**Product:** a six-axis robot arm on a pedestal, carrying a fibre-fed laser welding head with a viewing camera.

**Who needs it and why**
- Makers of small metal goods who weld rows of seams on a fixture.
- Hand-held laser welding is too slow and uneven for them.

**Volume**
- 1,000 a year.

**Performance**
- Payload at the tool flange: 5 kg, including the head.
- Seams lie 800 to 1,100 mm above the floor. Over that band, with the head upright, the wrist centre must reach 1,300 mm from the vertical turning axis.
- The arm turns at least 150° to each side.
- Speed: 120°/s on the three main axes, 280°/s on each wrist axis.
- Repeatability at the weld point: 0.05 mm.
- At least 90 mm clear between seam and head.
- The operator sees the weld point on a monitor, and the picture stays on it when the head's height changes.

**Size and mass**
- Foot on the floor: within 650 × 800 mm.
- Complete with pedestal and head: at most 400 kg, for the customers' hoists.

**Environment and safety**
- Indoors, with weld fume and spatter. Glass that gets dirty is changed at the machine without tools.
- The arm holds its pose when power fails, keeps its position count, and can be released by hand.

**Must fit**
- Tool flange to ISO 9409-1-40-4-M6.
- Laser fibre: 1,064 nm, numerical aperture 0.22, D80 connector.
- Camera: C-mount (1 inch × 32).
- Gas: argon at 2 bar in a 6 mm hose.
- Controller in its own cabinet: six 262 V three-phase servo outputs, 24 V for brakes, RS-485.
- Concrete floor, 200 mm thick.

**Left open**
- Layout, drives, materials, processes and suppliers.

**Design reasoning**

**Where the arm has to reach**

I start with the link lengths. The head's focus lies 138 mm below the tool axis, so seams at 800 to 1,100 mm put the wrist centre at 938 to 1,238 mm. I set the shoulder 1,075 mm above the floor: 600 of pedestal and 475 of arm base. It stands 150 mm ahead of the waist axis. The lower arm is 600 long. The upper arm runs 720 forward from a point 120 above the elbow, which is 730 in a straight line. At 1,300 mm reach the two ends of the height band ask the lower arm to lean 64° and 49°. Its travel is 70°, and there the reach is 150 + 600 sin 70° + 730 = 1,444 mm.

**Keeping weight off the shoulder**

At full reach, weight and payload ask about 390 N·m about the shoulder axis, an estimate from the mass budget. A 2.5 N·m motor through 150:1 at 91% gives 340 N·m, so the arm needs help.

A counterweight 300 mm behind the axis would need 190 / (9.81 × 0.3 × sin 70°) = 69 kg, which takes the machine to about 430 kg. Two tension springs of 1.5 kg each do the same work. They run from ears 155 mm above the shoulder to the elbow. At 70° they are stretched 189 mm, pull 620 N each and return about 190 N·m together. The motor is left with 200.

The elbow motor could sit at the elbow. Motor and output gear alone weigh about 13 kg, and at 0.56 m that adds 72 N·m before any case. So I put it beside the shoulder, opposite the shoulder motor, and it moves the upper arm through a 180 mm crank and a tie rod. From there it also carries the upper arm's own moment, so the shoulder motor needs less than those 200 N·m. The price is rod force. With the elbow at its 70° limit the rod meets the crank at 20°, and 700 N·m peak becomes 700 / (0.18 × sin 20°) = 11.4 kN. The rod's sealed spherical bearings are rated at 51 kN.

The two wrist motors go behind the elbow for the same reason. At the wrist their 3.1 kg would cost the shoulder 40 N·m. Belts and two 14 mm shafts inside the upper-arm tube carry their drive forward.

**The main gears and their play**

One spur stage of 150:1 would need an 1,800-tooth gear on a 12-tooth pinion. Two stages do it: 12 to 150 teeth at module 1, then 12 to 144 at module 1.5. The output gear is 218 mm across, and axes 1 to 3 share the same teeth. At peak torque the last mesh carries 700 / 0.108 = 6.5 kN on a face of 28 mm, so all spur gears are 16MnCr5, hobbed, case-hardened and ground.

Play at the gear is multiplied at the weld, so each mesh is closed on assembly. The output pinions turn in eccentric bushes with 0.2 mm of throw, set from outside with the case shut. The motors shift on their seats.

The gear cases of these three axes are sand-cast iron. In aluminium, 30 K of warming would open the 117 mm centre distance 0.04 mm more than the steel gears grow. At 1,000 a year sand moulds suit these large cored shapes. They ask for 1.5° of draft and 3 mm of machining stock.

The waist turns on a crossed roller bearing, 120 × 180 × 25, round a hollow post, which leaves the middle free for cables. A soft 20 mm steel pin ends its travel. At peak torque it takes 700 / 0.198 = 3.5 kN on a lever of about 48 mm, some 220 MPa. A full-speed crash bends it, and it is changed.

**Arms and wrist**

The lower arm is a hollow casting in ductile iron, 100 wide with 7 mm walls, and the harness climbs inside it. Eight M10 screws on a 50 mm circle hold it to its gear. At about 34 kN each and a friction of 0.13 they grip 8 × 34 × 0.13 × 25 = 884 N·m, against 700. Two 10 mm spring pins back them up.

Each kilogram at the elbow costs the shoulder 5.5 N·m, so elbow housing, tube and wrist housing are cast aluminium.

The arm roll has 57:1 and 50 N·m. The wrist axes have 47:1 through belt, bevel and spur gears. A 5 kg payload centred on the head, 308 mm from the wrist centre, asks 15 N·m of the wrist bend, which is rated at 20. If its centre also lies 90 mm off the flange axis, it asks 4.4 N·m of the flange roll, rated at 6. That torque reacts on the wrist bend too, and the tilting link's own weight adds about 0.4, which takes it to its full 20, so this is the limit. The controller holds both wrist motors below what they could give, to spare the small gears.

**The head**

The lowest edge of the head is 48 mm below the middle of the focus lens. A 100 mm lens would leave 52 mm over the seam; a 150 mm lens leaves 102. A camera beside the head, looking in at 30°, would lose the weld by 5.8 mm for each 10 mm of height. So a dichroic mirror turns the laser down, and the camera looks through it along the same axis.

The fibre's cone is 22.6 mm wide at the 50 mm collimator lens, inside apertures of 26. A protective window sits in a holder that unscrews by hand, and a gas jet blows fume out of the beam. The head's body is milled and turned aluminium.

**Pedestal, bought parts and cables**

The pedestal is a 355.6 × 8 mm pipe welded between laser-cut plates, with four gussets. Its floor plate is 560 × 710 mm and takes four M16 anchors.

I buy motors with brakes and resolvers, bearings, seals, bevel gears, springs, belts, optics and the camera. A board in the base reads the resolvers, and a battery keeps it counting when power is off.

A release box is to come with the arm; the model has its pins in the power socket, but not the box yet. One button for all six brakes would drop the whole arm at once, so the box has a spring-return button for each, which closes only that brake's return wire. Its own 24 V battery feeds the 0.5 A that a brake takes. It goes on the power socket in place of the controller's plug, so the drives are cut off while someone moves the arm.

Twelve screened cables and an earth wire form a 23 mm bundle, which passes a 50 mm liner in the base and rises through the waist. They lie loose over 655 mm there, to take the twist. Fibre, camera leads and gas hose run outside the arm, so they can be changed without opening it.

**Building and servicing it**

The pedestal is welded and anchored first. The gearbox is built aside as one unit, takes its base last and is bolted on. At the shoulder each output gear goes in together with its pinion shaft, because the pinion's bearing overlaps the gear. Lower arm and crank then enter from the front, between the two output gears; the crank's bearing can slide 1.5 mm in its seat to make room. The upper arm is built on a bench, hoisted on and held by two elbow spindles. Tie rod, springs, harness and head follow. Motors come off from outside, belts are reached through plugged windows, and the gear cases have filler and drain plugs.

**Check against the brief**

- **Volume:** the processes suit 1,000 a year; not costed.
- **Payload:** met for holding 5 kg centred on the head, 15.5 of 20 N·m. Up to 90 mm off the flange axis there is nothing in hand, so that isn't shown until the tilting link is weighed; acceleration with the 5 kg is to be tested.
- **Reach:** met over the whole height band; 1,444 mm at most.
- **Waist travel:** met, about 170° each way.
- **Main speeds:** met, 3,000 / 150 = 20 rpm = 120°/s.
- **Wrist speeds:** met for each axis alone, 316°/s through 57:1 and 383°/s through 47:1. Bending also turns the flange, so at 280°/s of bend only about 100°/s of roll is left in the unfavourable direction. Whether the buyer needs both at once is still to be asked.
- **Repeatability:** missed. Gear runout of 0.015 mm leaves 2 × 0.015 × tan 20° = 0.011 mm of play at 108 mm radius. That is 0.15 mm at the wrist centre and up to 0.18 mm at the beam. Approaching each seam from one side should help; to be tested. The output gears of axes 1 to 3 must also be split, with springs that turn the halves against each other and take up the play. The flange roll must lose its play too: the same 0.011 mm at its mitre gears' 16.5 mm radius is 0.09 mm at the weld, 138 mm off its axis. At the wrist bend it is 0.011 × 337 / 38.8 = 0.10 mm, unless the head's weight keeps the teeth closed. The spring force, the wider face of the split gears, the way to take up the flange roll's play, the wrist bend's contact and the other gears' share of the error have to be worked out.
- **Clearance over the seam:** met, 102 mm.
- **View of the weld:** met, along the beam.
- **Foot:** met, 560 × 710 mm.
- **Mass:** not yet shown; 362 kg by budget. The thick iron castings may add some 23 kg. At 385 kg the margin is thin, and the wider split gears and their deeper cases will take some of it, so it is to be weighed.
- **Glass change:** met, by hand.
- **Fume and spatter:** not shown. Seals and window shield gears and optics, but the leads outside the arm lack a spatter-proof sleeve, which must be added and tried.
- **Power failure:** met for pose and count. The main brakes hold 4 × 150 = 600 N·m against 390 at most, the arm roll's 85 against 50 and the wrist's 47 against 20. The battery's 3.6 Ah keep the count for 360 hours at 10 mA. Release by hand waits for the box, which frees a brake only while its button is pressed, so that one axis moves while five hold. Shoulder and elbow must still be propped first, and the head must be held when a wrist axis is freed.
- **Interfaces:** met: four M6 on a 40 mm circle, a D80 socket, a 1 inch × 32 camera thread, a 6 mm gas fitting, sockets for all the controller's lines, and anchors 100 mm into the 200 mm floor.

Two more weak spots are mine. The gearbox housing has thick places that need many risers and chills in the mould; a solidification check must say where to core them out. Setting the meshes by hand takes skill on every arm, and a trial build must time it.

**Open points**

The model that follows doesn't have these changes yet, and they hold up its release:
- **Play in the main gears and the flange roll:** the welds need the 0.05 mm.
- **Release box and spatter sleeve:** the brief's safety and environment need them.

design.py (build123d, millimetres) builds the pieces and their assembly, and ends with product, the parts list, where each made piece names the folder of its shop programs. Its other words: bodies: what moves as one, the first standing still; joins: how the copies of a body hold; joints: a tree, each at 0 in the pose drawn; loops: pins that close a linkage; couples: gears, screws, belts and cables; springs: their two ends; order: each copy with the way it comes from, and how far; show: about six seconds of the product at work; stands: false if it is held, hung or bolted down; mounted: what a wall, door or bench holds; yearly: how many are made in a year; spec: the ratings, loads, sizes and flows of such a product; drives: what moves each axis; tools: tool points with their payload; harnesses: wires and cables with their ends, holds and runs, cut to length; tolerances: datums, sizes and fits that matter, by piece. Part 1 of 5:

FILE: design.py
"""Six-axis welding arm with a parallel rod and spur gearboxes, on a pedestal, with a fibre-fed laser head."""
import math
from collections import defaultdict, namedtuple
from contextlib import contextmanager
from functools import cache

from build123d import *


# ---------------------------------------------------------------- axes and pose
# Each link has its own frame: x forward, y to the robot's left, z up.
PEDESTAL_H = 600
SHOULDER_X, SHOULDER_Z = 150, 475
LOWER_ARM, ELBOW_RISE, UPPER_ARM, FLANGE_X = 600, 120, 720, 85
CRANK, ROD_Y = 180, -20
WAIST_ANGLE, LEAN, DROOP, BEND, HEAD_TURN = -32, 3, 32.5, -34, 15
STOCK, DRAFT, LEAD_IN = 3, 1.5, 0.5  # machining stock and draft of castings; chamfer of seats, and of cut edges that a hand meets

# ---------------------------------------------------------------- gear trains
Teeth = namedtuple("Teeth", "module count shift")
SHIFT, BACKLASH = 0.4, 0.02  # each wheel's teeth are thinned by this, in modules
GEAR_CLASS, FLANK_STOCK = 4, 0.1  # after hardening, this much is ground off each flank, true to the ground fits, to that class of ISO 1328-1
# Every mesh is drawn at its middle setting, and closed on assembly until no play remains at its tightest place: an output mesh by eccentric
# bushes, which move its pinion in or out by up to THROW, a motor's mesh by shifting the motor, and a bevel pair by shims.
THROW = 0.2
MAIN_GEAR, MAIN_PINION = Teeth(1.5, 144, -SHIFT), Teeth(1.5, 12, SHIFT)  # axes 1 to 3: 150 to 1
MAIN_WHEEL, MOTOR_PINION = Teeth(1, 150, -SHIFT), Teeth(1, 12, SHIFT)
TUBE_GEAR, TUBE_PINION, TUBE_WHEEL = Teeth(1, 170, 0), Teeth(1, 18, 0), Teeth(1, 72, -SHIFT)  # axis 4: 57 to 1
WRIST_GEAR, WRIST_PINION = Teeth(0.8, 97, -SHIFT), Teeth(0.8, 11, SHIFT)  # axes 5 and 6: 47 to 1 with bevels and belt
BEVEL_GEAR, BEVEL_PINION, MITRE = Teeth(1, 30, 0), Teeth(1, 15, 0), Teeth(1.5, 22, 0)
BELT_PITCH, BELT_W, SHAFT_PULLEY, MOTOR_PULLEY = 3, 9, 48, 18
KEY_W, KEY_L, KEY_SEAT, KEYWAY_TO, WHEEL_BORE = 5, 14, 3, 9.8, 15  # DIN 6885 on a 15 shaft
PRESS, SEAT, CAP_PRESS = 0.02, 0.01, 0.09  # interference of a ground press fit, of a shaft in a bearing (m5), and of a turned aluminium cap
CUP_PRESS = 0.03  # and of a needle bearing's drawn cup
SLIP = 0.02  # play of a seat that goes over its bearing by hand (G7)
SHIM = 0.5  # shims are drawn at their middle size, and chosen from 0.2 to 0.8 on assembly
CORD, GLAND = 3, 2.3  # O-rings of the gearboxes, squeezed 23%
COARSE = {3: 0.5, 4: 0.7, 5: 0.8, 6: 1, 8: 1.25, 10: 1.5, 12: 1.75, 16: 2}
CLEAR = {3: 3.4, 4: 4.5, 5: 5.5, 6: 6.6, 8: 9, 10: 11, 15: 17, 16: 18}

# ---------------------------------------------------------------- drawing aids
WAY = {"+X": Vector(1, 0, 0), "-X": Vector(-1, 0, 0), "+Y": Vector(0, 1, 0), "-Y": Vector(0, -1, 0), "+Z": Vector(0, 0, 1), "-Z": Vector(0, 0, -1)}
SIDES = ((1, "+Y"), (-1, "-Y"))
SUBTRACT = Mode.SUBTRACT


def centres(a, b):
    return a.module * (a.count + b.count) / 2


def tip_d(teeth):
    return teeth.module * (teeth.count + 2 + 2 * teeth.shift)


def polar(r, angle, about=(0, 0)):
    return about[0] + r * math.cos(math.radians(angle)), about[1] + r * math.sin(math.radians(angle))


def ring(d, count, start=0, about=(0, 0)):
    return [polar(d / 2, start + 360 * k / count, about) for k in range(count)]


def corners(u, v, about=(0, 0)):
    return [(about[0] + a * u, about[1] + b * v) for a, b in ((1, 1), (-1, 1), (-1, -1), (1, -1))]


def oblong(u0, u1, v0, v1, r):
    return [(u1 - r, v1 - r, r), (u0 + r, v1 - r, r), (u0 + r, v0 + r, r), (u1 - r, v0 + r, r)]


def swung(arcs, angle, about=(0, 0)):
    """Points or arcs measured along and across a slanted line."""
    return [(*polar(v, angle + 90, polar(u, angle, about)), *r) for u, v, *r in arcs]


def inset(arcs, by):
    return [(u, v, r - by) for u, v, r in arcs]


def across(axis, level):
    """The sketch plane square to an axis: (y, z) across X, (x, z) across Y, (x, y) across Z."""
    return {"X": Plane.YZ.offset(level), "Y": Plane.XZ.offset(-level), "Z": Plane.XY.offset(level)}[axis[-1]]


def spot(side, level, at=(0, 0), spin=0):
    """A place on that plane, with its own z toward the side."""
    plane = across(side, level)
    return Location(Plane(plane.from_local_coords(tuple(at)), x_dir=plane.x_dir, z_dir=WAY[side])) * Rot(0, 0, spin)


def outline(arcs):
    """A sketch drawn anticlockwise round the arcs (u, v, r) and their tangents; r is 0 at a corner, negative in a hollow."""
    runs = []
    for (u0, v0, r0), (u1, v1, r1) in zip(arcs, arcs[1:] + arcs[:1]):
        if len(arcs) > 1:
            normal = math.degrees(math.atan2(v1 - v0, u1 - u0) - math.acos((r0 - r1) / math.hypot(u1 - u0, v1 - v0)))
            runs.append((polar(r0, normal, (u0, v0)), polar(r1, normal, (u1, v1)), normal))
    with BuildSketch() as sketch:
        if len(arcs) == 1:
            with Locations(arcs[0][:2]):
                Circle(arcs[0][2])
        else:
            with BuildLine():
                for (u, v, r), before, after in zip(arcs, runs[-1:] + runs, runs):
                    if r:
                        turn = (after[2] - before[2]) % 360 - (360 if r < 0 else 0)
                        ThreePointArc(before[1], polar(r, before[2] + turn / 2, (u, v)), after[0])
                    Line(after[0], after[1])
            make_face()
    return sketch.sketch.face()


def sharp(*points):
    return [(u, v, 0) for u, v in points]


def prism(arcs, axis, start, end, draft=0, edge=0):
    """An outline extruded along an axis, with draft, and with its far edge rounded."""
    way, face = WAY["+" + axis[-1]] * math.copysign(1, end - start), across(axis, start) * outline(arcs)
    with BuildPart() as feature:
        extrude(face if face.normal_at().dot(way) > 0 else -face, abs(end - start), taper=draft)
        if edge:
            fillet(feature.faces().sort_by(Axis((0, 0, 0), way))[-1].edges(), edge)
    return feature.solid()


def revolved(points):
    """A section of (diameter, z) points, revolved about z."""
    with BuildPart() as feature:
        revolve(Face(Wire.make_polygon([(d / 2, 0, z) for d, z in points])), Axis.Z)
    return feature.solid()


def slab(arcs, axis, start, end, draft=0, edge=0, mode=Mode.ADD):
    add(prism(arcs, axis, start, end, draft, edge), mode=mode)


def spun(points, places=(Location(),), mode=Mode.ADD):
    add([place * revolved(points) for place in places], mode=mode)


def boss(d, axis, start, end, at=(0, 0), draft=0, edge=0, mode=Mode.ADD):
    slab([(*at, d / 2)], axis, start, end, draft, edge, mode)


def blend(d, r, place):
    """A cast fillet round the foot of a boss."""
    with BuildPart() as feature:
        with BuildSketch(Plane.XZ):
            with BuildLine():
                Polyline((d / 2 - 1, r + 1), (d / 2 - 1, -1), (d / 2 + r + 1, -1))
                RadiusArc((d / 2 + r + 1, -1), (d / 2 - 1, r + 1), 1.3 * r + 2)
            make_face()
        revolve(axis=Axis.Z)
    add(place * feature.part)


def pointer(axis, start, end, tip, angle):
    """A cast witness rib; its edge faces its mate on the next link when the axis is at zero."""
    slab(swung([(-1, 0, 1), (-14, 8, 0), (-14, -8, 0)], angle, tip), axis, start, end, DRAFT / 2)


def steps(z, *lengths):
    """(diameter, z) points of a stepped shaft or bore from z on; each length is (diameter, to z)."""
    points = []
    for d, to in lengths:
        points, z = points + [(d, z), (d, to)], to
    return points


# A turned shape: outside and bore from low z to high z, its edge chamfer, and thread reliefs (diameter, from z, to z).
Round = namedtuple("Round", "outside bore chamfer reliefs", defaults=((), LEAD_IN, ()))


def section(shape):
    """The closed section of a turned shape, with its square outer corners chamfered."""
    bore = list(shape.bore) or [(0, shape.outside[0][1]), (0, shape.outside[-1][1])]
    loop, points = [Vector(d / 2, z) for d, z in list(shape.outside) + bore[::-1]], []
    loop = [p for p, q in zip(loop, loop[1:] + loop[:1]) if (p - q).length > 1e-6]
    loop = [p for o, p, q in zip(loop[-1:] + loop, loop, loop[1:] + loop[:1]) if o.X or p.X or q.X]
    for before, here, after in zip(loop[-1:] + loop, loop, loop[1:] + loop[:1]):
        a, b = here - before, after - here
        size = min(shape.chamfer, a.length * 0.4, b.length * 0.4)
        broken = here.X > 0 and size > 0.1 and a.normalized().cross(b.normalized()).Z > 0.999
        points += [here - a.normalized() * size, here + b.normalized() * size] if broken else [here]
    return [(round(2 * p.X, 4), round(p.Y, 4)) for p in points]


def turned(shape):
    spun(section(shape))
    for d, z0, z1 in shape.reliefs:
        spun([(d, z0), (d + 10, z0), (d + 10, z1), (d, z1)], mode=SUBTRACT)


def bush(d, bore, z0, z1, chamfer=LEAD_IN):
    return Round(steps(z0, (d, z1)), steps(z0, (bore, z1)) if bore else (), chamfer)


# A machined feature: the side that it opens to, the level of its mouth, its places on that plane, its size and depth.
Cut = namedtuple("Cut", "kind side level at size depth above fit through more", defaults=((), 0, 0, 0, False, False, 0))


def faced(side, level):
    return Cut("face", side, level)


def recess(side, level, at, d, depth, above=0):
    return Cut("recess", side, level, at, d, depth, above)


def spot_face(side, level, at, d, above=STOCK + 1):
    return Cut("recess", side, level, at, d, 0, above)


def seat(side, level, at, d, depth, through=False):
    """An H7 bore with a lead-in."""
    return Cut("recess", side, level, at, d, depth, fit=True, through=through)


def chamfered(side, level, at, d):
    """A chamfer round the mouth of a spot face."""
    return Cut("mouth", side, level, at, d, LEAD_IN)


def spigot(side, level, at, d, depth, clear_d, fit=True):
    return Cut("spigot", side, level, at, d, depth, fit=fit, more=clear_d)


def holes(side, level, at, d, depth, through=True, sink=0):
    return Cut("hole", side, level, at, d, depth, through=through, more=sink)


def reamed(side, level, at, d, depth, through=False):
    return Cut("hole", side, level, at, d, depth, fit=True, through=through)


def tapped(side, level, at, d, depth, through=False, pitch=0):
    return Cut("thread", side, level, at, d, depth, through=through, more=pitch or COARSE[d])


def pocket(side, level, arcs, depth):
    return Cut("pocket", side, level, arcs, 0, depth)


def groove(side, level, at, d, width):
    return Cut("groove", side, level, at, d, width)


def back_face(side, level, at, d):
    """A spot face on the far side of a wall, cut through its hole."""
    return Cut("back_face", side, level, at, d, STOCK + 1)


def oil_port(side, level, at, wall):
    return tapped(side, level, at, 12, wall, True, 1.5)


def witness(side, level, at):
    """A drilled dot; it faces its mate on the next link when the axis is at zero."""
    return holes(side, level, [at], 2, 0.5, False)


def pilot_drill(cut):
    """Diameter and full-size depth of the drill that makes or starts a hole."""
    if cut.kind == "thread":
        return cut.size - cut.more, cut.depth + (1 if cut.through else 2.5 * cut.more)
    return round(cut.size, 1) - (0.25 if cut.size > 13 else 0.2) if cut.fit else cut.size, cut.depth + (1 if cut.through or cut.fit else 0)


DRILL_POINT, JIG_POINT = (math.tan(math.radians(90 - angle / 2)) / 2 for angle in (140, 118))  # length of a drill's point, in diameters


def machined(cuts):
    """Takes faces, seats, pockets and holes off the piece that is being built."""
    waste = []
    for cut in cuts:
        out, d, deep = (1 if cut.side[0] == "+" else -1), cut.size, cut.depth
        if cut.kind == "face":
            slab(sharp(*corners(900, 900)), cut.side, cut.level, cut.level + out * 20, mode=SUBTRACT)
            continue
        if cut.kind == "pocket":
            waste.append(prism(cut.at, cut.side, cut.level - out * deep, cut.level + out))
            continue
        if cut.kind == "spigot":
            points = [(d - 2 * LEAD_IN, 0), (d, -LEAD_IN)] if cut.fit else [(d, 0)]
            points += [(d, -deep), (cut.more, -deep), (cut.more, 0)]
        elif cut.kind == "mouth":
            points = [(0, deep), (d + 4 * deep, deep), (d - 2 * deep, -2 * deep), (0, -2 * deep)]
        elif cut.kind in ("recess", "groove", "back_face"):
            deep += cut.through
            points = [(0, cut.above), *([(d + 2 * LEAD_IN, 0), (d, -LEAD_IN)] if cut.fit else [(d, cut.above)]), (d, -deep), (0, -deep)]
        else:
            drill, drilled = pilot_drill(cut)
            sink = cut.more if cut.kind == "hole" else 0
            points = [(0, 1), *([(sink, 1), (sink, 0), (d, (d - sink) / 2)] if sink else [(d, 1)])]
            points += [(d, -drilled)] if cut.through or drill == d else [(d, -deep), (drill, -deep), (drill, -drilled)]
            points += [(0, -drilled - (0 if drill > 25 else JIG_POINT if drill == d and not cut.through else DRILL_POINT) * drill)]
        tool = revolved(points)
        waste += [spot(cut.side, cut.level, at) * tool for at in cut.at]
    add(waste, mode=SUBTRACT)


def rims_of(piece, axis, level):
    """The outlines of a piece's flat faces at that level."""
    along = Axis((0, 0, 0), WAY["+" + axis[-1]])
    return [face.outer_wire() for face in piece.faces().filter_by(along).filter_by_position(along, level - 0.1, level + 0.1)]


def break_rims(piece, axis, *levels):
    for level in levels:
        chamfer([edge for rim in rims_of(piece, axis, level) for edge in rim.edges()], LEAD_IN)


def flank(module, count, shift, r, play=BACKLASH):
    """Half the angle of an involute tooth at radius r, in degrees; 20 degrees of pressure."""
    pressure = math.radians(20)
    roll = math.acos(min(1, module * count / 2 * math.cos(pressure) / r))
    return math.degrees((math.pi / 2 + 2 * shift * math.tan(pressure) - play) / count + math.tan(pressure) - pressure - math.tan(roll) + roll)


def toothed(teeth, z0, z1):
    """Cuts the gaps of a spur gear, one tooth on +x."""
    tip, pitch = tip_d(teeth) / 2 + 0.05, 360 / teeth.count
    root = tip_d(teeth) / 2 - 2.25 * teeth.module
    foot = max(root, teeth.module * teeth.count / 2 * math.cos(math.radians(20)))
    radii, edges = (foot, (foot + tip) / 2, tip), []
    for k in range(teeth.count):
        rising = [polar(r, k * pitch - flank(*teeth, r)) for r in radii]
        falling = [polar(r, k * pitch + flank(*teeth, r)) for r in radii[::-1]]
        half = flank(*teeth, foot)
        floor = [polar(root, (k + 0.05) * pitch + half), polar(root, (k + 0.95) * pitch - half)] if foot > root else []
        gap = [falling[-1], *floor, polar(foot, (k + 1) * pitch - half)]
        edges += [Edge.make_three_point_arc(*rising), Edge.make_line(rising[-1], falling[0]), Edge.make_three_point_arc(*falling), *map(Edge.make_line, gap, gap[1:])]
    extrude(Pos(0, 0, z0) * Face(Wire.make_circle(tip + 2), [Wire(edges)]), z1 - z0, dir=(0, 0, 1), clean=False, mode=SUBTRACT)


AXIS = [(0, 0)]

# An eccentric bush is a cup, its bore THROW toward +x and the bore's floor on z = 0. Its stem goes out through the wall of the gear case, where a slot
# shows the way of the throw. With the case shut and a dial gauge on the link, it is turned by that slot, and then clamped by the nut on its stem.
# The two bushes of a main pinion are turned together by a yoke that takes both slots, so that the shaft stays parallel.
Eccentric = namedtuple("Eccentric", "d bore depth floor wall stem nut slot o_ring")
IDLER_BUSH = Eccentric(d=42, bore=35, depth=11.5, floor=4, wall=5.75, stem=15, nut=5, slot=3, o_ring=38)
ROLL_BUSH = Eccentric(d=34, bore=28, depth=8.5, floor=3, wall=3, stem=6, nut=3, slot=1.5, o_ring=30)
CROSS_BUSH = Eccentric(d=27, bore=22 + SLIP, depth=7, floor=2, wall=3, stem=6, nut=3, slot=1.5, o_ring=0)  # in grease; it slides over its bearing as the cover goes on
STEM_PITCH, BUSH_CORD, BUSH_GLAND = 1, 1.5, 1.15


def stem_end(size):
    return -(size.floor + size.wall + size.nut + 1.5)


def eccentric_blank(size):
    gland = [(size.o_ring, BUSH_GLAND - size.floor)] if size.o_ring else []
    return Round(steps(stem_end(size), (size.stem, -size.floor), *gland, (size.d - 0.02, size.depth)),
                 steps(stem_end(size), (0, -size.floor / 4), (round(0.82 * size.bore), size.depth)), 0.3, [(size.stem - 1.4, -size.floor - 2, -size.floor)])


def eccentric_cuts(size):
    return [seat("+Z", size.depth, [(THROW, 0)], size.bore, size.depth), pocket("-Z", stem_end(size), [(u * size.stem, 0, size.slot / 2) for u in (-0.2, 0.7)], 1.5)]


def bush_seat(side, mouth, floor, at, size):
    """The seat of an eccentric bush whose bore ends at the level floor, and the hole for its stem."""
    back = floor - size.floor * (1 if side[0] == "+" else -1)
    return [seat(side, mouth, at, size.d, abs(back - mouth)), holes(side, back, at, CLEAR[size.stem], size.wall + STOCK)]


def make_idler_bush(size=IDLER_BUSH):
    with BuildPart() as eccentric:
        turned(eccentric_blank(size))
        machined(eccentric_cuts(size))
    return eccentric.part


def make_roll_bush():
    return make_idler_bush(ROLL_BUSH)


def make_cross_bush():
    return make_idler_bush(CROSS_BUSH)


# ---------------------------------------------------------------- pedestal (base frame: z = 0 on the top plate)
PLATE_X, PLATE_L, PLATE_W, PLATE_T, FLOOR_T = 22, 506, 560, 12, 20
COLUMN_D, COLUMN_WALL, COLUMN_L = 355.6, 8, PEDESTAL_H - PLATE_T - FLOOR_T
GUSSET_L, GUSSET_H, GUSSET_T, GUSSET_ANGLE = 160, 275, 10, 42
FOOT_BOLTS = [(245, 0), (-155, 210), (-155, -210)]  # M16
ANCHORS = corners(240, 315, (PLATE_X, 0))
ANCHOR_L, ANCHOR_PROUD = 145, 45  # M16 wedge anchors in the concrete; only what stands above the floor is drawn
PLATE = oblong(PLATE_X - PLATE_L / 2, PLATE_X + PLATE_L / 2, -PLATE_W / 2, PLATE_W / 2, 4)
FOOT_HOLES, ANCHOR_HOLES = holes("+Z", PLATE_T, FOOT_BOLTS, CLEAR[16], PLATE_T), holes("+Z", FLOOR_T, ANCHORS, CLEAR[16], FLOOR_T)


def pierced(at, d):
    with Locations(*at):
        Hole(d / 2)


def top_plate_blank():
    with BuildPart() as plate:
        extrude(outline(PLATE), PLATE_T)
        pierced([(PLATE_X, 0)], 20)  # vents the welded column
    return plate.part


def make_top_plate():
    with BuildPart() as plate:
        add(top_plate_blank())
        machined([FOOT_HOLES])
        break_rims(plate, "Z", 0, PLATE_T)
    return plate.part


def floor_plate_blank():
    with BuildPart() as plate:
        extrude(outline(oblong(PLATE_X - 280, PLATE_X + 280, -355, 355, 4)), FLOOR_T)
    return plate.part


def make_floor_plate():
    with BuildPart() as plate:
        add(floor_plate_blank())
        machined([ANCHOR_HOLES])
        break_rims(plate, "Z", 0, FLOOR_T)
    return plate.part


def make_column():
    with BuildPart() as column:
        with BuildSketch():
            Circle(COLUMN_D / 2)
            Circle(COLUMN_D / 2 - COLUMN_WALL, mode=SUBTRACT)
        extrude(amount=COLUMN_L)
    return column.part


def make_gusset():
    with BuildPart() as gusset:
        extrude(outline(sharp((0, 0), (0, -GUSSET_H), (10, -GUSSET_H), (GUSSET_L, -12), (GUSSET_L, 0))), GUSSET_T)
    return gusset.part


# ---------------------------------------------------------------- base
BASE_D, BASE_H, BASE_WALL, FOOT_H, BASE_TOP, BASE_BOSS_Z = 444, 90, 12, 36, 105, 76
BOX_FRONT, BOX_REAR, BOX_W, BOX_H = -244, -345, 340, 172
STOP_PIN_X, STOP_PIN_D, STOP_PIN_L, STOP_PIN_SUNK, POST_PILOT = 198, 20, 98, 40, 70
STOP_PIN = bush(STOP_PIN_D + 2 * PRESS, 0, 0, STOP_PIN_L, 1.5)
POST_BOLTS = ring(96, 8, 22.5)
POST_DOWEL = [(48, 0)]
PANEL = oblong(-146, 146, 20, 160, 10)  # connector plate
PANEL_WINDOW = oblong(-128, 128, 38, 144, 8)
PANEL_SCREWS = [(y, z) for y in (-137, 0, 137) for z in (29, 152)]
BASE_CLIP, BASE_CLIP_Z = (-268, -18), 30  # on the floor of the connector box, in reach through its window
BASE_RIBS, WAIST_MARK = (118, -118), (0, -116)  # the witness ribs of axis 1 are on the right
BASE_DRAINS = ring(210, 4, 45)
CABLE_LINER = (50, 55, 24)  # a flanged plastic bush lines the harness's way up into the post
BASE_FIRST_HOLES = [holes("+Z", BASE_TOP - 6, BASE_DRAINS, CLEAR[6], 22), holes("-Z", -STOCK, FOOT_BOLTS, 24, 10, False)]  # drains, and recesses for guide sleeves
BASE_LAST_HOLES = [holes("+Z", FOOT_H, FOOT_BOLTS, CLEAR[16], FOOT_H), tapped("-X", BOX_REAR, PANEL_SCREWS, 5, 11),
                   holes("-Z", 0, [BASE_CLIP], CLEAR[6], BASE_CLIP_Z - 14, False), tapped("-Z", BASE_CLIP_Z - 14, [BASE_CLIP], 5, 14, True)]
BASE_CUTS = [
    faced("-Z", 0), spot_face("-Z", BASE_BOSS_Z, AXIS, 124), seat("-Z", BASE_BOSS_Z, AXIS, *CABLE_LINER[1:]),
    spot_face("+Z", BASE_TOP, AXIS, 180), seat("+Z", BASE_TOP, AXIS, POST_PILOT, 7),
    reamed("+Z", BASE_TOP, POST_DOWEL, 8, 11), spot_face("+Z", BASE_H, [(STOP_PIN_X, 0)], 24),
    reamed("+Z", BASE_H, [(STOP_PIN_X, 0)], STOP_PIN_D, STOP_PIN_SUNK), holes("+Z", BASE_TOP, POST_BOLTS, CLEAR[10], BASE_TOP - BASE_BOSS_Z),
    spot_face("+Z", FOOT_H, FOOT_BOLTS, 36)]


@cache
def base_body():
    with BuildPart() as body:
        boss(BASE_D, "Z", -STOCK, BASE_H, draft=DRAFT, edge=9)
        spun([(0, BASE_H - 1), (380, BASE_H - 1), (176, BASE_TOP - 6), (170, BASE_TOP + STOCK), (0, BASE_TOP + STOCK)])
        slab(oblong(BOX_REAR + 20, -60, 4 - BOX_W / 2, BOX_W / 2 - 4, 20), "Z", -STOCK, BASE_H + 6, DRAFT, 10)  # cable tunnel
        slab(oblong(BOX_REAR + 2, BOX_FRONT, -BOX_W / 2, BOX_W / 2, 22), "Z", -STOCK, BOX_H, DRAFT, 12)  # connector box
        slab(PANEL, "X", BOX_REAR, BOX_REAR + 20)
        for angle in BASE_RIBS:
            slab(swung([(112, 0, 11), (196, 0, 16)], angle), "Z", BASE_H - 4, BASE_H + 13, 10, 3)
        pointer("Z", BASE_H, BASE_TOP + STOCK, WAIST_MARK, -90)
        for x, y in FOOT_BOLTS:
            angle = math.degrees(math.atan2(y, x))
            slab([(x, y, 27), (*polar(200, angle + 11), 10), (*polar(200, angle - 11), 10)], "Z", -STOCK, FOOT_H + 2, 3, 3)
    return body.part


@cache
def base_room():
    with BuildPart() as room:
        boss(BASE_D - 2 * BASE_WALL, "Z", -10, BASE_H - BASE_WALL, draft=DRAFT, edge=6)
        inner = BOX_W / 2 - BASE_WALL
        slab(oblong(BOX_REAR + 40, -70, 6 - inner, inner - 6, 12), "Z", -10, BASE_H - BASE_WALL + 4, DRAFT, 6)
        slab(oblong(BOX_REAR + 16, BOX_FRONT - BASE_WALL, -inner, inner, 14), "Z", -10, BOX_H - BASE_WALL, DRAFT, 6)
        slab(sharp(*corners(75, 200, (BOX_REAR + 60, 0))), "Z", -10, 8, mode=SUBTRACT)  # floor of the box
        slab(PANEL_WINDOW, "X", BOX_REAR - 8, BOX_REAR + 30)
        boss(150, "Z", BASE_BOSS_Z - STOCK, BASE_H, mode=SUBTRACT)
        boss(44, "Z", BASE_H - STOP_PIN_SUNK - 12, BASE_H, (STOP_PIN_X, 0), mode=SUBTRACT)
        boss(20, "Z", 0, BASE_CLIP_Z, BASE_CLIP, 3, mode=SUBTRACT)
        for angle in (0, 63, -63, 126, -126):  # ribs
            with Locations(Rot(0, 0, angle) * Pos(148, 0, 65)):
                Box(156, 10, 70, mode=SUBTRACT)
        boss(CABLE_LINER[1] - 2 * STOCK, "Z", 60, BASE_TOP + 10)
    return room.part


def make_base():
    with BuildPart() as base:
        add(base_body())
        add(base_room(), mode=SUBTRACT)
        machined(BASE_FIRST_HOLES + BASE_CUTS + BASE_LAST_HOLES)
        break_rims(base, "Z", 0)
    return base.part


def make_stop_pin():
    """Soft steel. It holds the drive's peak torque at 220 MPa; an overrun at full speed and reach, 100 J, bends it 18 degrees at 6.4 kN, and it is changed."""
    with BuildPart() as pin:
        turned(STOP_PIN)
    return pin.part


GASKET_T, GASKET_GAP, GASKET_SPACER, PANEL_T = 5, 3.5, 8, 3  # closed-cell foam, squeezed 30% down to six spacers
BOARD_L, BOARD_W, BOARD_T, BOARD_AT, STANDOFF = 140, 90, 1.6, (-50, 91), 10
BOARD_HOLES = corners(BOARD_L / 2 - 5, BOARD_W / 2 - 5)
RESOLVER_PLUGS, SERIAL_PLUG, BATTERY_PLUG = [(20 * k - 50, -37) for k in range(6)], (52, 32), (61, 20)
BOARD_POSTS = [(BOARD_AT[0] + u, BOARD_AT[1] + v) for u, v in BOARD_HOLES]
POWER_SOCKET, SIGNAL_SOCKET, BATTERY_CLIP, EARTH_STUD = (98, 68), (100, 120), (38, 116), (32, 50)


def make_panel_gasket():
    with BuildPart() as gasket:
        extrude(outline(PANEL), GASKET_T)
        extrude(outline(PANEL_WINDOW), GASKET_T, mode=SUBTRACT)
        pierced(PANEL_SCREWS, GASKET_SPACER)
    return gasket.part


def make_connector_plate():
    with BuildPart() as plate:
        extrude(outline(PANEL), PANEL_T)
        pierced(PANEL_SCREWS + [BATTERY_CLIP, EARTH_STUD], CLEAR[5])
        pierced(BOARD_POSTS, CLEAR[3])
        pierced([POWER_SOCKET], 40.4)  # M40 panel socket
        pierced([SIGNAL_SOCKET], 20.4)  # M23 panel socket with an M20 neck
    return plate.part


def make_measuring_board():
    with BuildPart() as board:
        with BuildSketch():
            Rectangle(BOARD_L, BOARD_W)
        extrude(amount=BOARD_T)
        pierced(BOARD_HOLES, 3.2)
    return board.part


# ---------------------------------------------------------------- main gear train
# z is the distance from the robot's middle plane; the waist has the same train, raised by WAIST_LIFT.
SHAFT_END, SEAL_AT, INNER_BEARING, GEAR_FROM, GEAR_TO, WHEEL_FROM, WHEEL_TO, WHEEL_HUB = 66, 70, 80, 102, 130, 133, 147, 150
OUTER_BEARING, SHAFT_TOP, CASE_FACE, MOTOR_SEAT, HUB_TOP, WAIST_LIFT = 158, 178, 139, 172, 196, 83
MAIN_BEARING, IDLER_BEARING, MAIN_SEAL = (70, 100, 20), (15, 35, 11.75), (70, 90, 10)
PINION_FROM, IDLER_SEAT = 99, IDLER_BEARING[2] + SHIM
IDLER_NUT, NUT_FACE_D = IDLER_BUSH.floor + IDLER_BUSH.wall, 30  # from the floor of a bush's bore to its nut, and the spot face that takes the nut's socket
IDLER_U = centres(MAIN_GEAR, MAIN_PINION)
MOTOR_U = IDLER_U + centres(MAIN_WHEEL, MOTOR_PINION)
CENTRE_PIN, MAIN_JOURNAL, IDLER_JOURNAL = 16, MAIN_BEARING[0] + PRESS, WHEEL_BORE + SEAT
SHAFT_NOSE, NOSE_SEAL = SHAFT_TOP + 6, (70, 90, 7)  # this seal keeps the oil from the arm screws
# Eight screws grip with 900 N m, and two pins on their circle shear at 1750.
ARM_PCD, ARM_PIN_D, ARM_PIN_SUNK, ARM_PIN_L = 50, 10, 16, 40
ARM_BOLTS, ARM_PINS = [polar(ARM_PCD / 2, side + 39 * (k - 1.5)) for side in (90, 270) for k in range(4)], ring(ARM_PCD, 2)
PIN_LAND = SHAFT_END + ARM_PIN_L - ARM_PIN_SUNK

OUTPUT_GEAR = Round(steps(SHAFT_END, (MAIN_JOURNAL, INNER_BEARING + 20), (78, GEAR_FROM), (tip_d(MAIN_GEAR), GEAR_TO), (78, OUTER_BEARING), (MAIN_JOURNAL, SHAFT_NOSE)),
                    steps(SHAFT_END, (CENTRE_PIN, PIN_LAND)) + steps(PIN_LAND + 8 * DRILL_POINT, (CENTRE_PIN + 8, SHAFT_NOSE)), 0.8)
OUTPUT_WEBS = [[(92, z), (186, z), (178, z + way * 8), (100, z + way * 8)] for z, way in ((GEAR_FROM, 1), (GEAR_TO, -1))]
OUTPUT_CUTS = [holes("+Z", SHAFT_NOSE, ARM_BOLTS, CLEAR[10], SHAFT_NOSE - SHAFT_END), holes("+Z", SHAFT_NOSE, ARM_PINS, CLEAR[10], SHAFT_NOSE - PIN_LAND - 1)]
OUTPUT_PIN_HOLES = [holes("-Z", SHAFT_END, ARM_PINS, ARM_PIN_D, PIN_LAND - SHAFT_END)]


def make_output_gear():
    with BuildPart() as gear:
        turned(OUTPUT_GEAR)
        for web in OUTPUT_WEBS:
            spun(web, mode=SUBTRACT)
        machined(OUTPUT_CUTS + OUTPUT_PIN_HOLES)
        toothed(MAIN_GEAR, GEAR_FROM, GEAR_TO)
    return gear.part


def pinion_shaft(start):
    width = IDLER_BEARING[2] - 0.75
    return Round(steps(start - width, (IDLER_JOURNAL, start), (tip_d(MAIN_PINION), WHEEL_FROM), (IDLER_JOURNAL, WHEEL_HUB + width)))


def key_seat(z):
    reach = (KEY_L - KEY_W) / 2
    return [pocket("+X", WHEEL_BORE / 2, [(0, z - reach, KEY_W / 2), (0, z + reach, KEY_W / 2)], KEY_SEAT)]


def keyway(z0, z1):
    slab(sharp(*corners(KEYWAY_TO / 2, KEY_W / 2, (KEYWAY_TO / 2, 0))), "Z", z0, z1, mode=SUBTRACT)


WAIST_FACE = 168  # joint of the gearbox housing and its bottom cover
WAIST_PINION_FROM, MAIN_KEY = WAIST_FACE - WAIST_LIFT, (WHEEL_FROM + WHEEL_HUB) / 2


def make_shoulder_pinion_shaft(start=PINION_FROM):
    with BuildPart() as shaft:
        turned(pinion_shaft(start))
        machined(key_seat(MAIN_KEY))
        toothed(MAIN_PINION, start, WHEEL_FROM)
    return shaft.part


def make_waist_pinion_shaft():
    return make_shoulder_pinion_shaft(WAIST_PINION_FROM)


INTERMEDIATE_WHEEL = Round(steps(WHEEL_FROM, (tip_d(MAIN_WHEEL), WHEEL_TO), (23, WHEEL_HUB)), steps(WHEEL_FROM, (WHEEL_BORE - PRESS, WHEEL_HUB)))


def make_intermediate_wheel():
    with BuildPart() as wheel:
        turned(INTERMEDIATE_WHEEL)
        keyway(WHEEL_FROM, WHEEL_HUB)
        toothed(MAIN_WHEEL, WHEEL_FROM, WHEEL_TO)
    return wheel.part


PINION_TIP, PINION_ROOT, PINION_SHANK = -40, -24, 10  # from the motor's flange
MOTOR_PINION_BLANK = Round(steps(PINION_TIP, (tip_d(MOTOR_PINION), PINION_ROOT), (PINION_SHANK, 0)))


def make_motor_pinion():
    with BuildPart() as pinion:
        turned(MOTOR_PINION_BLANK)
        toothed(MOTOR_PINION, PINION_TIP, PINION_ROOT)
    return pinion.part


# ---------------------------------------------------------------- waist (turning frame)
WAIST_BEARING, WAIST_SEAL, TUBE_TOP_SEAL = (120, 180, 25), (140, 170, 12), (60, 80, 8)
NECK_D, NECK_Z, WAIST_PLATE_Z, DECK_UNDER, DECK, WAIST_HUB_TOP, WAIST_SEAL_Z = 216, 112, 157, 240, 252, 203, 120
WAIST_BEARING_Z, POST_SOCKET, WAIST_SCREW_SEAT = WAIST_FACE - SHIM - WAIST_BEARING[2], WAIST_FACE + 9, WAIST_PLATE_Z + 2
WAIST_IDLER, WAIST_BUSH = (-IDLER_U, 0), (-IDLER_U, THROW)
WAIST_MOTOR = polar(MOTOR_U - IDLER_U, 115, WAIST_IDLER)
WAIST_PLAN = [(115, 0, 22), (114, 20, 22), (89, 110, 22), (-180, 102, 30), (-198, 0, 22), (-192, -55, 22), (-134, -110, 22), (96, -110, 22), (112, -68, 22)]
WAIST_RIM = 20
WAIST_SCREWS = [(125, -45), (117, 55), (91, 122), (0, 122), (-90, 122), (-192, 116), (-207, 35), (-203, -55), (-134, -121), (-15, -122), (100, -121)]
WAIST_DOWELS = [(45, 122), (-75, -122)]
CLAMP_SCREWS, CLAMP_T = ring(195, 12, 15), 8
STOP_LUG = oblong(-STOP_PIN_X - 16, -STOP_PIN_X + 22, -15, 15, 4)
STOP_LUG_Z, WAIST_DRAIN, WAIST_NUT_Z = 126, (-150, -62), WAIST_FACE - IDLER_SEAT - IDLER_NUT

WAIST_POST = Round(steps(BASE_TOP - 5, (POST_PILOT - 0.04, BASE_TOP), (WAIST_SEAL[0], WAIST_BEARING_Z), (WAIST_BEARING[0] + PRESS, WAIST_FACE),
                         (POST_PILOT - 0.04, POST_SOCKET - GLAND), (62, POST_SOCKET - 0.5)), steps(BASE_TOP - 5, (54, POST_SOCKET - 0.5)), 0.8)
POST_CUTS = [cut for side, z in (("+Z", WAIST_FACE), ("-Z", BASE_TOP)) for cut in (tapped(side, z, POST_BOLTS, 10, 20), reamed(side, z, POST_DOWEL, 8, 10))]


def make_waist_post():
    with BuildPart() as post:
        turned(WAIST_POST)
        machined(POST_CUTS)
    return post.part


WAIST_TEETH = (GEAR_FROM + WAIST_LIFT, GEAR_TO + WAIST_LIFT)
CABLE_TUBE_Z = WAIST_HUB_TOP - 22
WAIST_GEAR = Round(steps(WAIST_FACE, (138, WAIST_TEETH[0]), (tip_d(MAIN_GEAR), WAIST_TEETH[1])),
                   steps(WAIST_FACE, (POST_PILOT, POST_SOCKET), (54, CABLE_TUBE_Z), (TUBE_TOP_SEAL[0] - 2 * PRESS, WAIST_HUB_TOP), (184, WAIST_TEETH[1])), 0.8)
WAIST_GEAR_CUTS = [holes("-Z", WAIST_FACE, POST_BOLTS, CLEAR[10], WAIST_HUB_TOP - WAIST_FACE), reamed("-Z", WAIST_FACE, POST_DOWEL, 8, 11)]


def make_waist_gear():
    with BuildPart() as gear:
        turned(WAIST_GEAR)
        machined(WAIST_GEAR_CUTS)
        toothed(MAIN_GEAR, *WAIST_TEETH)
    return gear.part


CABLE_TUBE = bush(TUBE_TOP_SEAL[0], 52, CABLE_TUBE_Z, DECK + 10, 1)


def make_cable_tube():  # keeps the harness out of the oil
    with BuildPart() as tube:
        turned(CABLE_TUBE)
    return tube.part


def make_clamp_ring():
    with BuildPart() as clamp:
        with BuildSketch():
            Circle(108)
            Circle(82, mode=SUBTRACT)
            with Locations(WAIST_IDLER):
                Circle(IDLER_BUSH.d / 2 + 1, mode=SUBTRACT)
        extrude(amount=CLAMP_T)
        pierced(CLAMP_SCREWS, CLEAR[6])
    return clamp.part


WAIST_COVER_CUTS = [
    faced("+Z", WAIST_FACE), seat("+Z", WAIST_FACE, AXIS, WAIST_BEARING[1], WAIST_FACE - WAIST_BEARING_Z),
    seat("+Z", WAIST_BEARING_Z, AXIS, WAIST_SEAL[1], WAIST_BEARING_Z - WAIST_SEAL_Z),
    *bush_seat("+Z", WAIST_FACE, WAIST_FACE - IDLER_SEAT, [WAIST_BUSH], IDLER_BUSH), spot_face("-Z", WAIST_NUT_Z, [WAIST_BUSH], NUT_FACE_D, WAIST_NUT_Z - NECK_Z + 1),
    holes("+Z", WAIST_FACE, WAIST_SCREWS, CLEAR[8], WAIST_FACE - WAIST_PLATE_Z), reamed("+Z", WAIST_FACE, WAIST_DOWELS, 8, WAIST_FACE - WAIST_PLATE_Z, True),
    tapped("+Z", WAIST_FACE, CLAMP_SCREWS, 6, 14), oil_port("+Z", WAIST_FACE, [WAIST_DRAIN], WAIST_FACE - WAIST_PLATE_Z),
    spot_face("-Z", WAIST_SCREW_SEAT, WAIST_SCREWS, 15, 3), spot_face("-Z", WAIST_SCREW_SEAT, [WAIST_DRAIN], 21, 3)]


@cache
def waist_cover_body():
    top = WAIST_FACE + STOCK
    with BuildPart() as body:
        slab(WAIST_PLAN, "Z", top, WAIST_PLATE_Z, DRAFT, 2)
        boss(NECK_D, "Z", WAIST_FACE - 5, NECK_Z, draft=DRAFT, edge=4)
        boss(56, "Z", WAIST_FACE - 5, WAIST_NUT_Z - 2, WAIST_IDLER, 3, 4)
        slab(STOP_LUG, "Z", WAIST_FACE - 5, STOP_LUG_Z, DRAFT)
        pointer("Z", WAIST_PLATE_Z + 1, NECK_Z + 1, WAIST_MARK, -90)
        spun([(0, NECK_Z), (156, NECK_Z), (152, top), (0, top)], mode=SUBTRACT)
    return body.part


def make_waist_cover():
    with BuildPart() as cover:
        add(waist_cover_body())
        machined(WAIST_COVER_CUTS)
    return cover.part


BUFFER, BUFFER_T = oblong(-14, 14, -11, 11, 2), 6


def make_stop_buffer():
    with BuildPart() as pad:
        extrude(outline(BUFFER), BUFFER_T)
    return pad.part


SHOULDER_BUFFER_L, SHOULDER_BUFFER_W, SHOULDER_BUFFER_T = 36, 24, 15


def make_shoulder_buffer():  # oil-proof rubber of 90 Shore A, at 10 MPa under the drive's peak torque; changed after a crash
    with BuildPart() as pad:
        with BuildSketch():
            RectangleRounded(SHOULDER_BUFFER_L, SHOULDER_BUFFER_W, 2)
        extrude(amount=SHOULDER_BUFFER_T)
    return pad.part


# ---------------------------------------------------------------- gearbox housing and shoulder covers
TRAIN_ANGLE = 230  # from the shoulder axis to its motor: down and back
CASE_R, CASE_TAIL_R, CASE_RIM, CASE_INNER, CASE_FLOOR, CASE_BOSS = 137, 80, 23, 86, 96, 69
PEAR = [(0, 0, CASE_R), (MOTOR_U, 0, CASE_TAIL_R)]
SCREW_R = CASE_R - CASE_RIM / 2
CASE_SCREWS = [polar(SCREW_R, 86 + 47 * k) for k in range(5)] + [(u, s * v) for u, v in ((88, 104.5), (155, 84.5), (218, 65.5)) for s in (1, -1)]
CASE_SCREWS += [polar(CASE_TAIL_R - CASE_RIM / 2, angle, (MOTOR_U, 0)) for angle in (24, -24)]
CASE_DRAIN = (MOTOR_U + 65, 0)  # beyond the motor, where a gutter leads from the lowest place of the oil room
CASE_DOWELS = [polar(SCREW_R, 156), (186, -75)]
MOTOR_PCD, MOTOR_PILOT, MOTOR_RING = 120, 60, 66
SPRING_Y, SPRING_EAR_Z, SPRING_EAR_Y = 113, 155, 120
BRACKET_Y = 26
BRACKET_SCREWS = [(-72, BRACKET_Y + s * 14) for s in (-1, 1)]
OIL_FILLER = (-165, -60)  # the waist takes 2.7 litres, in which its intermediate wheel runs; the bearing above that wheel is packed with grease
CASE_NUT_Y = PINION_FROM - IDLER_BEARING[2] - IDLER_NUT
DECK_CLIPS = [(-72, 105), (-72, -105)]
SHOULDER_STOP, CASE_LUG_R, CASE_LUG_HALF, CASE_LUG_Y = 72, 64, 14, 52.5  # a lug on the left case stops the lower arm at this lean
LUG_R, LUG_Y = CASE_LUG_R + SHOULDER_BUFFER_L, CASE_LUG_Y + SHOULDER_BUFFER_W
MARK_X, MARK_Z, MARK_T, CRANK_MARK = 88, 54, 3, 92  # the witness marks of axes 2 and 3, from the shoulder axis


def on_case(points):
    """Points of the gear train's plane as (x, z) of the turning frame."""
    return swung(points, TRAIN_ANGLE, (SHOULDER_X, SHOULDER_Z))


def case_cuts(s, side):
    axis, idler, top = on_case(AXIS), on_case([(IDLER_U, -s * THROW)]), PINION_FROM
    return [faced(side, s * CASE_FACE), spot_face(side, s * top, axis, 128), spot_face(side, s * top, idler, 58),
            seat(side, s * top, axis, MAIN_BEARING[1], top - INNER_BEARING), seat(side, s * INNER_BEARING, axis, MAIN_SEAL[1], INNER_BEARING - CASE_BOSS, True),
            *bush_seat(side, s * top, s * (top - IDLER_BEARING[2]), idler, IDLER_BUSH), back_face(side, s * CASE_NUT_Y, idler, 26),
            tapped(side, s * CASE_FACE, on_case(CASE_SCREWS), 8, 18), reamed(side, s * CASE_FACE, on_case([(u, -s * v) for u, v in CASE_DOWELS]), 8, 10),
            holes(side, s * CASE_FACE, [(SHOULDER_X, SHOULDER_Z + SPRING_EAR_Z)], 10.2, CASE_FACE - SPRING_EAR_Y)]


WAIST_SEAT, WAIST_IDLER_Z, WAIST_MOTOR_SCREWS = MOTOR_SEAT + WAIST_LIFT, WHEEL_HUB + WAIST_LIFT, ring(MOTOR_PCD, 4, 45, WAIST_MOTOR)
DECK_PAD = WAIST_IDLER_Z + IDLER_BEARING[2] + IDLER_NUT
HOUSING_CUTS = [
    faced("-Z", WAIST_FACE), spot_face("-Z", WAIST_IDLER_Z, [WAIST_BUSH], 58), *bush_seat("-Z", WAIST_IDLER_Z, WAIST_IDLER_Z + IDLER_BEARING[2], [WAIST_BUSH], IDLER_BUSH),
    seat("-Z", DECK_UNDER, AXIS, *TUBE_TOP_SEAL[1:]), spot_face("+Z", WAIST_SEAT, [WAIST_IDLER], 58), spot_face("+Z", DECK_PAD, [WAIST_BUSH], NUT_FACE_D),
    spot_face("+Z", DECK_PAD, [OIL_FILLER], 21), chamfered("+Z", DECK_PAD + 2, [OIL_FILLER], 21), oil_port("+Z", DECK_PAD, [OIL_FILLER], DECK_PAD - DECK_UNDER),
    tapped("-Z", WAIST_FACE, WAIST_SCREWS, 8, 18), reamed("-Z", WAIST_FACE, WAIST_DOWELS, 8, 11),
    spot_face("+Z", WAIST_SEAT, [WAIST_MOTOR], 142), recess("+Z", WAIST_SEAT, [WAIST_MOTOR], MOTOR_PILOT + 1, WAIST_SEAT - DECK_UNDER + 1),
    recess("+Z", WAIST_SEAT, [WAIST_MOTOR], MOTOR_RING + 2 * CORD, GLAND), tapped("+Z", WAIST_SEAT, WAIST_MOTOR_SCREWS, 6, 12), *case_cuts(1, "+Y"), *case_cuts(-1, "-Y")]
DECK_CUTS = [tapped("+Z", DECK, BRACKET_SCREWS + DECK_CLIPS, 5, 10)]

@cache
def housing_body():
    with BuildPart() as body:
        slab(WAIST_PLAN, "Z", DECK - 10, 400)  # the two cheeks that carry the shoulder cases
        slab(sharp((-250, DECK - 20), (0, DECK - 20), (60, 410), (-250, 410)), "Y", -150, 150, mode=SUBTRACT)
        slab(sharp((-72, DECK - 20), (16, DECK - 20), (74, 410), (-74, 410)), "X", 0, 150, mode=SUBTRACT)
        slab(oblong(-50, 100, -CASE_INNER - 2, CASE_INNER + 2, 12), "Z", DECK - 20, 410, mode=SUBTRACT)
        boss(2 * LUG_R + 16, "Y", 0, LUG_Y + STOCK, on_case(AXIS)[0], mode=SUBTRACT)  # the lower arm's stop lug swings here
        slab(WAIST_PLAN, "Z", WAIST_FACE - STOCK, DECK)
        boss(100, "Z", DECK - 1, DECK + 5, edge=3)
        for d, top, at in ((52, WAIST_SEAT + STOCK, WAIST_IDLER), (28, DECK_PAD + 2, OIL_FILLER)):
            boss(d, "Z", DECK - 1, top, at, edge=2)
        slab(oblong(-50, -14, 182, 220, 4), "Y", 125, 142, 3, 2)  # pad for the calibration tool
        slab([(*p, 14) for p in corners(38.5, 38.5, WAIST_MOTOR)], "Z", DECK - 1, WAIST_SEAT + STOCK)
        ear = (SHOULDER_X, SHOULDER_Z + SPRING_EAR_Z)
        for s in (1, -1):
            slab(on_case(PEAR), "Y", s * (CASE_FACE + STOCK), s * CASE_INNER, DRAFT, 28)
            hub_d, slope = (120, 8) if s > 0 else (176, 20)
            boss(hub_d, "Y", s * (CASE_INNER + 4), s * CASE_BOSS, on_case(AXIS)[0], slope, 5)
            boss(56, "Y", s * (CASE_INNER + 4), s * (CASE_NUT_Y + 1), on_case([(IDLER_U, 0)])[0], 5, 3)
            boss(24, "Y", s * (CASE_NUT_Y + 2), s * (CASE_NUT_Y - 2), on_case([(IDLER_U, 0)])[0], 5)
            slab([(*ear, 16), (ear[0] - 22, ear[1] - 32, 6), (ear[0] + 22, ear[1] - 32, 6)], "Y", s * (CASE_FACE + STOCK), s * SPRING_EAR_Y, edge=2)
        slab(oblong(SHOULDER_X - LUG_R - 14, SHOULDER_X - CASE_LUG_R, SHOULDER_Z - CASE_LUG_HALF, SHOULDER_Z + CASE_LUG_HALF, 1), "Y", CASE_INNER + 4, CASE_LUG_Y)
        pointer("X", SHOULDER_X + MARK_X - 12, SHOULDER_X + MARK_X + MARK_T, (LUG_Y + 2.5, SHOULDER_Z + MARK_Z), 180)
        pointer("Y", -CASE_INNER - 4, -CASE_BOSS - 1, (SHOULDER_X, SHOULDER_Z + CRANK_MARK), 90)
    return body.part


@cache
def housing_room():
    with BuildPart() as room:
        slab(inset(WAIST_PLAN, WAIST_RIM), "Z", WAIST_FACE - 10, DECK_UNDER)
        boss(52, "Z", WAIST_IDLER_Z - STOCK, DECK, WAIST_IDLER, mode=SUBTRACT)
        for at in BRACKET_SCREWS + DECK_CLIPS + WAIST_MOTOR_SCREWS:
            boss(18, "Z", DECK_UNDER - 5, DECK, at, mode=SUBTRACT)
        boss(66, "Z", DECK_UNDER - 5, DECK + 10)
        for s in (1, -1):
            slab(on_case(inset(PEAR, CASE_RIM)), "Y", s * (CASE_FACE + 8), s * CASE_FLOOR, 1, 8)
            slab(on_case([(MOTOR_U, 0, CASE_TAIL_R - CASE_RIM - 1), (*CASE_DRAIN, 6)]), "Y", s * (CASE_FACE + 8), s * (CASE_FACE - 12))
            boss(122, "Y", s * CASE_INNER, s * (PINION_FROM + STOCK), on_case(AXIS)[0], mode=SUBTRACT)
            boss(52, "Y", s * CASE_INNER, s * (PINION_FROM + STOCK), on_case([(IDLER_U, 0)])[0], mode=SUBTRACT)
            boss(82, "Y", s * (CASE_BOSS - 5), s * CASE_FACE, on_case(AXIS)[0])
    return room.part


def make_gearbox_housing():
    with BuildPart() as housing:
        add(housing_body())
        add(housing_room(), mode=SUBTRACT)
        machined(HOUSING_CUTS + DECK_CUTS)
        break_rims(housing, "Y", CASE_FACE, -CASE_FACE)
        break_rims(housing, "Z", WAIST_FACE, WAIST_SEAT)
    return housing.part


COVER_TOP, COVER_FLOOR, COVER_SCREW_SEAT, HUB_D, HUB_BORE = 165, 156, 155, 142, 90
# The case is filled with 1.5 litres, until the upper plug runs over, 30 below the shoulder axis: the output mesh, the lowest rollers of both main bearings and
# the lips of their seals stand in oil. The lower plug stays shut; it is the upper one when the cover is on the robot's other side.
COVER_PLUGS, PLUG_SEAT = [(84, 62), (84, -62)], COVER_TOP + 1
COVER_NUT_Z = WHEEL_HUB + IDLER_SEAT + IDLER_NUT
COVER_MOTOR_SCREWS = ring(MOTOR_PCD, 4, 45, (MOTOR_U, 0))
LEAD_BOSS = (121, 94)  # on the right cover it carries a clip for the head's leads
COVER_POCKETS = spot_face("+Z", COVER_SCREW_SEAT, [*CASE_SCREWS, CASE_DRAIN], 24, MOTOR_SEAT + 1 - COVER_SCREW_SEAT)
POCKET_BREAK = 0.6  # chamfer where these break through the cover's rounded edge
COVER_COVE, DRAIN_WALL = 14, 6  # the oil room's corner radius and a pad behind the drain keep these pockets out of the oil
SHOULDER_COVER_CUTS = [
    faced("-Z", CASE_FACE), seat("-Z", COVER_FLOOR, AXIS, MAIN_BEARING[1], SHAFT_TOP + SHIM - COVER_FLOOR),
    spot_face("-Z", WHEEL_HUB, [(IDLER_U, 0)], 58), *bush_seat("-Z", WHEEL_HUB, WHEEL_HUB + IDLER_SEAT, [(IDLER_U, THROW)], IDLER_BUSH),
    spot_face("+Z", COVER_NUT_Z, [(IDLER_U, THROW)], 64), reamed("-Z", CASE_FACE, CASE_DOWELS, 8, COVER_TOP - CASE_FACE, True),
    holes("-Z", CASE_FACE, CASE_SCREWS, CLEAR[8], COVER_TOP - CASE_FACE),
    faced("+Z", HUB_TOP), seat("+Z", HUB_TOP, AXIS, HUB_BORE, HUB_TOP - SHAFT_TOP, True), spot_face("+Z", MOTOR_SEAT, [(MOTOR_U, 0)], 142),
    recess("+Z", MOTOR_SEAT, [(MOTOR_U, 0)], MOTOR_PILOT + 1, MOTOR_SEAT - COVER_FLOOR + 1),  # the play lets the motor shift to set the mesh
    COVER_POCKETS, oil_port("+Z", COVER_SCREW_SEAT, [CASE_DRAIN], COVER_SCREW_SEAT - CASE_FACE), tapped("+Z", MOTOR_SEAT, COVER_MOTOR_SCREWS, 6, 12),
    recess("+Z", MOTOR_SEAT, [(MOTOR_U, 0)], MOTOR_RING + 2 * CORD, GLAND), spot_face("+Z", PLUG_SEAT, COVER_PLUGS, 21), oil_port("+Z", PLUG_SEAT, COVER_PLUGS, PLUG_SEAT - COVER_FLOOR),
    chamfered("+Z", PLUG_SEAT + STOCK, COVER_PLUGS, 21)]
SHOULDER_COVER_FITTINGS = [tapped("+Z", PLUG_SEAT, [LEAD_BOSS], 5, 15)]


@cache
def shoulder_cover_body():
    with BuildPart() as body:
        slab(PEAR, "Z", CASE_FACE - STOCK, COVER_TOP, 3, 16)
        boss(HUB_D, "Z", COVER_TOP - 2, HUB_TOP + STOCK, draft=4, edge=7)
        blend(HUB_D, 8, Pos(0, 0, COVER_TOP))
        for at in ring(HUB_D - 10, 3, 60):
            boss(20, "Z", COVER_TOP - 2, HUB_TOP - 3, at, 4, 3)
        slab([(IDLER_U, 0, 28), (IDLER_U + 40, 0, 28)], "Z", COVER_TOP - 2, COVER_NUT_Z + STOCK, 10, 3)
        boss(18, "Z", CASE_FACE, PLUG_SEAT, LEAD_BOSS, 3, 1)
        slab([(*p, 14) for p in corners(40, 40, (MOTOR_U, 0))], "Z", COVER_TOP - 6, MOTOR_SEAT + STOCK, 3)
        for at in COVER_PLUGS:
            boss(44, "Z", COVER_TOP - 2, PLUG_SEAT + STOCK, at, 35, 3)
    return body.part


@cache
def shoulder_cover_room():
    with BuildPart() as room:
        slab(inset(PEAR, CASE_RIM), "Z", CASE_FACE - STOCK, COVER_FLOOR, 3, COVER_COVE)
        boss(COVER_POCKETS.size + 2 * DRAIN_WALL, "Z", COVER_FLOOR + 1, COVER_SCREW_SEAT - DRAIN_WALL, CASE_DRAIN, 3, 3, mode=SUBTRACT)
        boss(52, "Z", COVER_FLOOR + 1, WHEEL_HUB - STOCK, (IDLER_U, 0), 3, mode=SUBTRACT)
        for at in COVER_MOTOR_SCREWS:  # these keep the screw holes out of the oil
            boss(18, "Z", COVER_FLOOR + 1, COVER_FLOOR - 5.5, at, 3, mode=SUBTRACT)
        boss(84, "Z", COVER_FLOOR - 1, HUB_TOP + STOCK, draft=2)
    return room.part


def make_shoulder_cover():
    with BuildPart() as cover:
        add(shoulder_cover_body())
        add(shoulder_cover_room(), mode=SUBTRACT)
        machined(SHOULDER_COVER_CUTS + SHOULDER_COVER_FITTINGS)
        lips = [edge for edge in cover.edges() if COVER_SCREW_SEAT + 2 < (edge @ 0.5).Z < COVER_TOP + 0.1
                and any(all(abs(math.dist((p.X, p.Y), at) - COVER_POCKETS.size / 2) < 0.02 for p in edge.positions([0, 0.5, 1])) for at in COVER_POCKETS.at)]
        chamfer(lips, POCKET_BREAK)
        break_rims(cover, "Z", CASE_FACE, MOTOR_SEAT)
    return cover.part


HUB_CAP = Round(steps(HUB_TOP - 10, (HUB_BORE + CAP_PRESS, HUB_TOP), (120, HUB_TOP + 3)), steps(HUB_TOP - 10, (80, HUB_TOP - 1), (0, HUB_TOP + 3)), 1)


def make_hub_cap():
    with BuildPart() as cap:
        turned(HUB_CAP)
    return cap.part


def bent_strip(leg, upright, t, angle, width):
    """A strip along -x that bends up at the origin by the angle, on an inside radius of its thickness."""
    inner, outer = polar(t, angle - 90, (0, 2 * t)), polar(2 * t, angle - 90, (0, 2 * t))
    with BuildPart() as strip:
        with BuildSketch(Plane.XZ):
            with BuildLine():
                Polyline((0, t), (-leg, t), (-leg, 0), (0, 0))
                RadiusArc((0, 0), outer, -2 * t)
                Polyline(outer, polar(upright, angle, outer), polar(upright, angle, inner), inner)
                RadiusArc(inner, (0, t), t)
            make_face()
        extrude(amount=width / 2, both=True)
    add(strip.part)
    return Plane((outer[0], 0, outer[1]), x_dir=(math.cos(math.radians(angle)), 0, math.sin(math.radians(angle))), z_dir=(-math.sin(math.radians(angle)), 0, math.cos(math.radians(angle))))


# A bent strip: its two straight lengths, thickness, angle, width, corner radii, and holes (along, across, d) in each leg, measured from the bend.
Strip = namedtuple("Strip", "leg upright t angle width radii leg_holes upright_holes")


def bent(strip):
    plane = bent_strip(1, 1, strip.t, strip.angle, strip.width)
    half = strip.width / 2
    for place, way, length, r, bores in ((Location(), -1, strip.leg, strip.radii[0], strip.leg_holes), (plane.location, 1, strip.upright, strip.radii[1], strip.upright_holes)):
        arcs = [(0, way * half, 0), (0, -way * half, 0), (way * (length - r), -way * (half - r), r), (way * (length - r), way * (half - r), r)]
        with BuildPart() as leg:
            extrude(outline(arcs), strip.t)
            for along, aside, d in bores:
                pierced([(way * along, aside)], d)
        add(place * leg.part)


CLIP_REACH, CLIP_TAB, CLIP_SPACER = 18, 2, 35  # P-clips
TRUNK_D, ARM_BUNDLE_D, BRANCH_D, ROLL_BRANCH_D = 23, 16, 13, 10  # the harness: whole, in the lower arm, to a main motor or the wrist's two, and to motor 4
BRACKET_T, BRACKET_X = 3, -58  # the bend of the bracket that holds the harness over the waist
TRUNK_Y, TRUNK_Z = 16, 400
HARNESS_BRACKET = Strip(24, TRUNK_Z - DECK + 4, BRACKET_T, 90, 52, (4, 4), [(BRACKET_X - x, y - BRACKET_Y, CLEAR[5]) for x, y in BRACKET_SCREWS],
                        [(TRUNK_Z - DECK - 2 * BRACKET_T, TRUNK_Y + CLIP_REACH - BRACKET_Y, CLEAR[5])])


def make_harness_bracket():
    with BuildPart() as bracket:
        bent(HARNESS_BRACKET)
    return bracket.part


# ---------------------------------------------------------------- lower arm (origin on the shoulder axis, z along the arm)
FOOT_R, ARM_FRONT, ARM_REAR, ARM_HALF, ARM_WALL, HEAD_R, CHEEK_IN, CHEEK_OUT, ARM_KNEE = 88, 80, -30, 50, 7, 36, 32, 52, 496
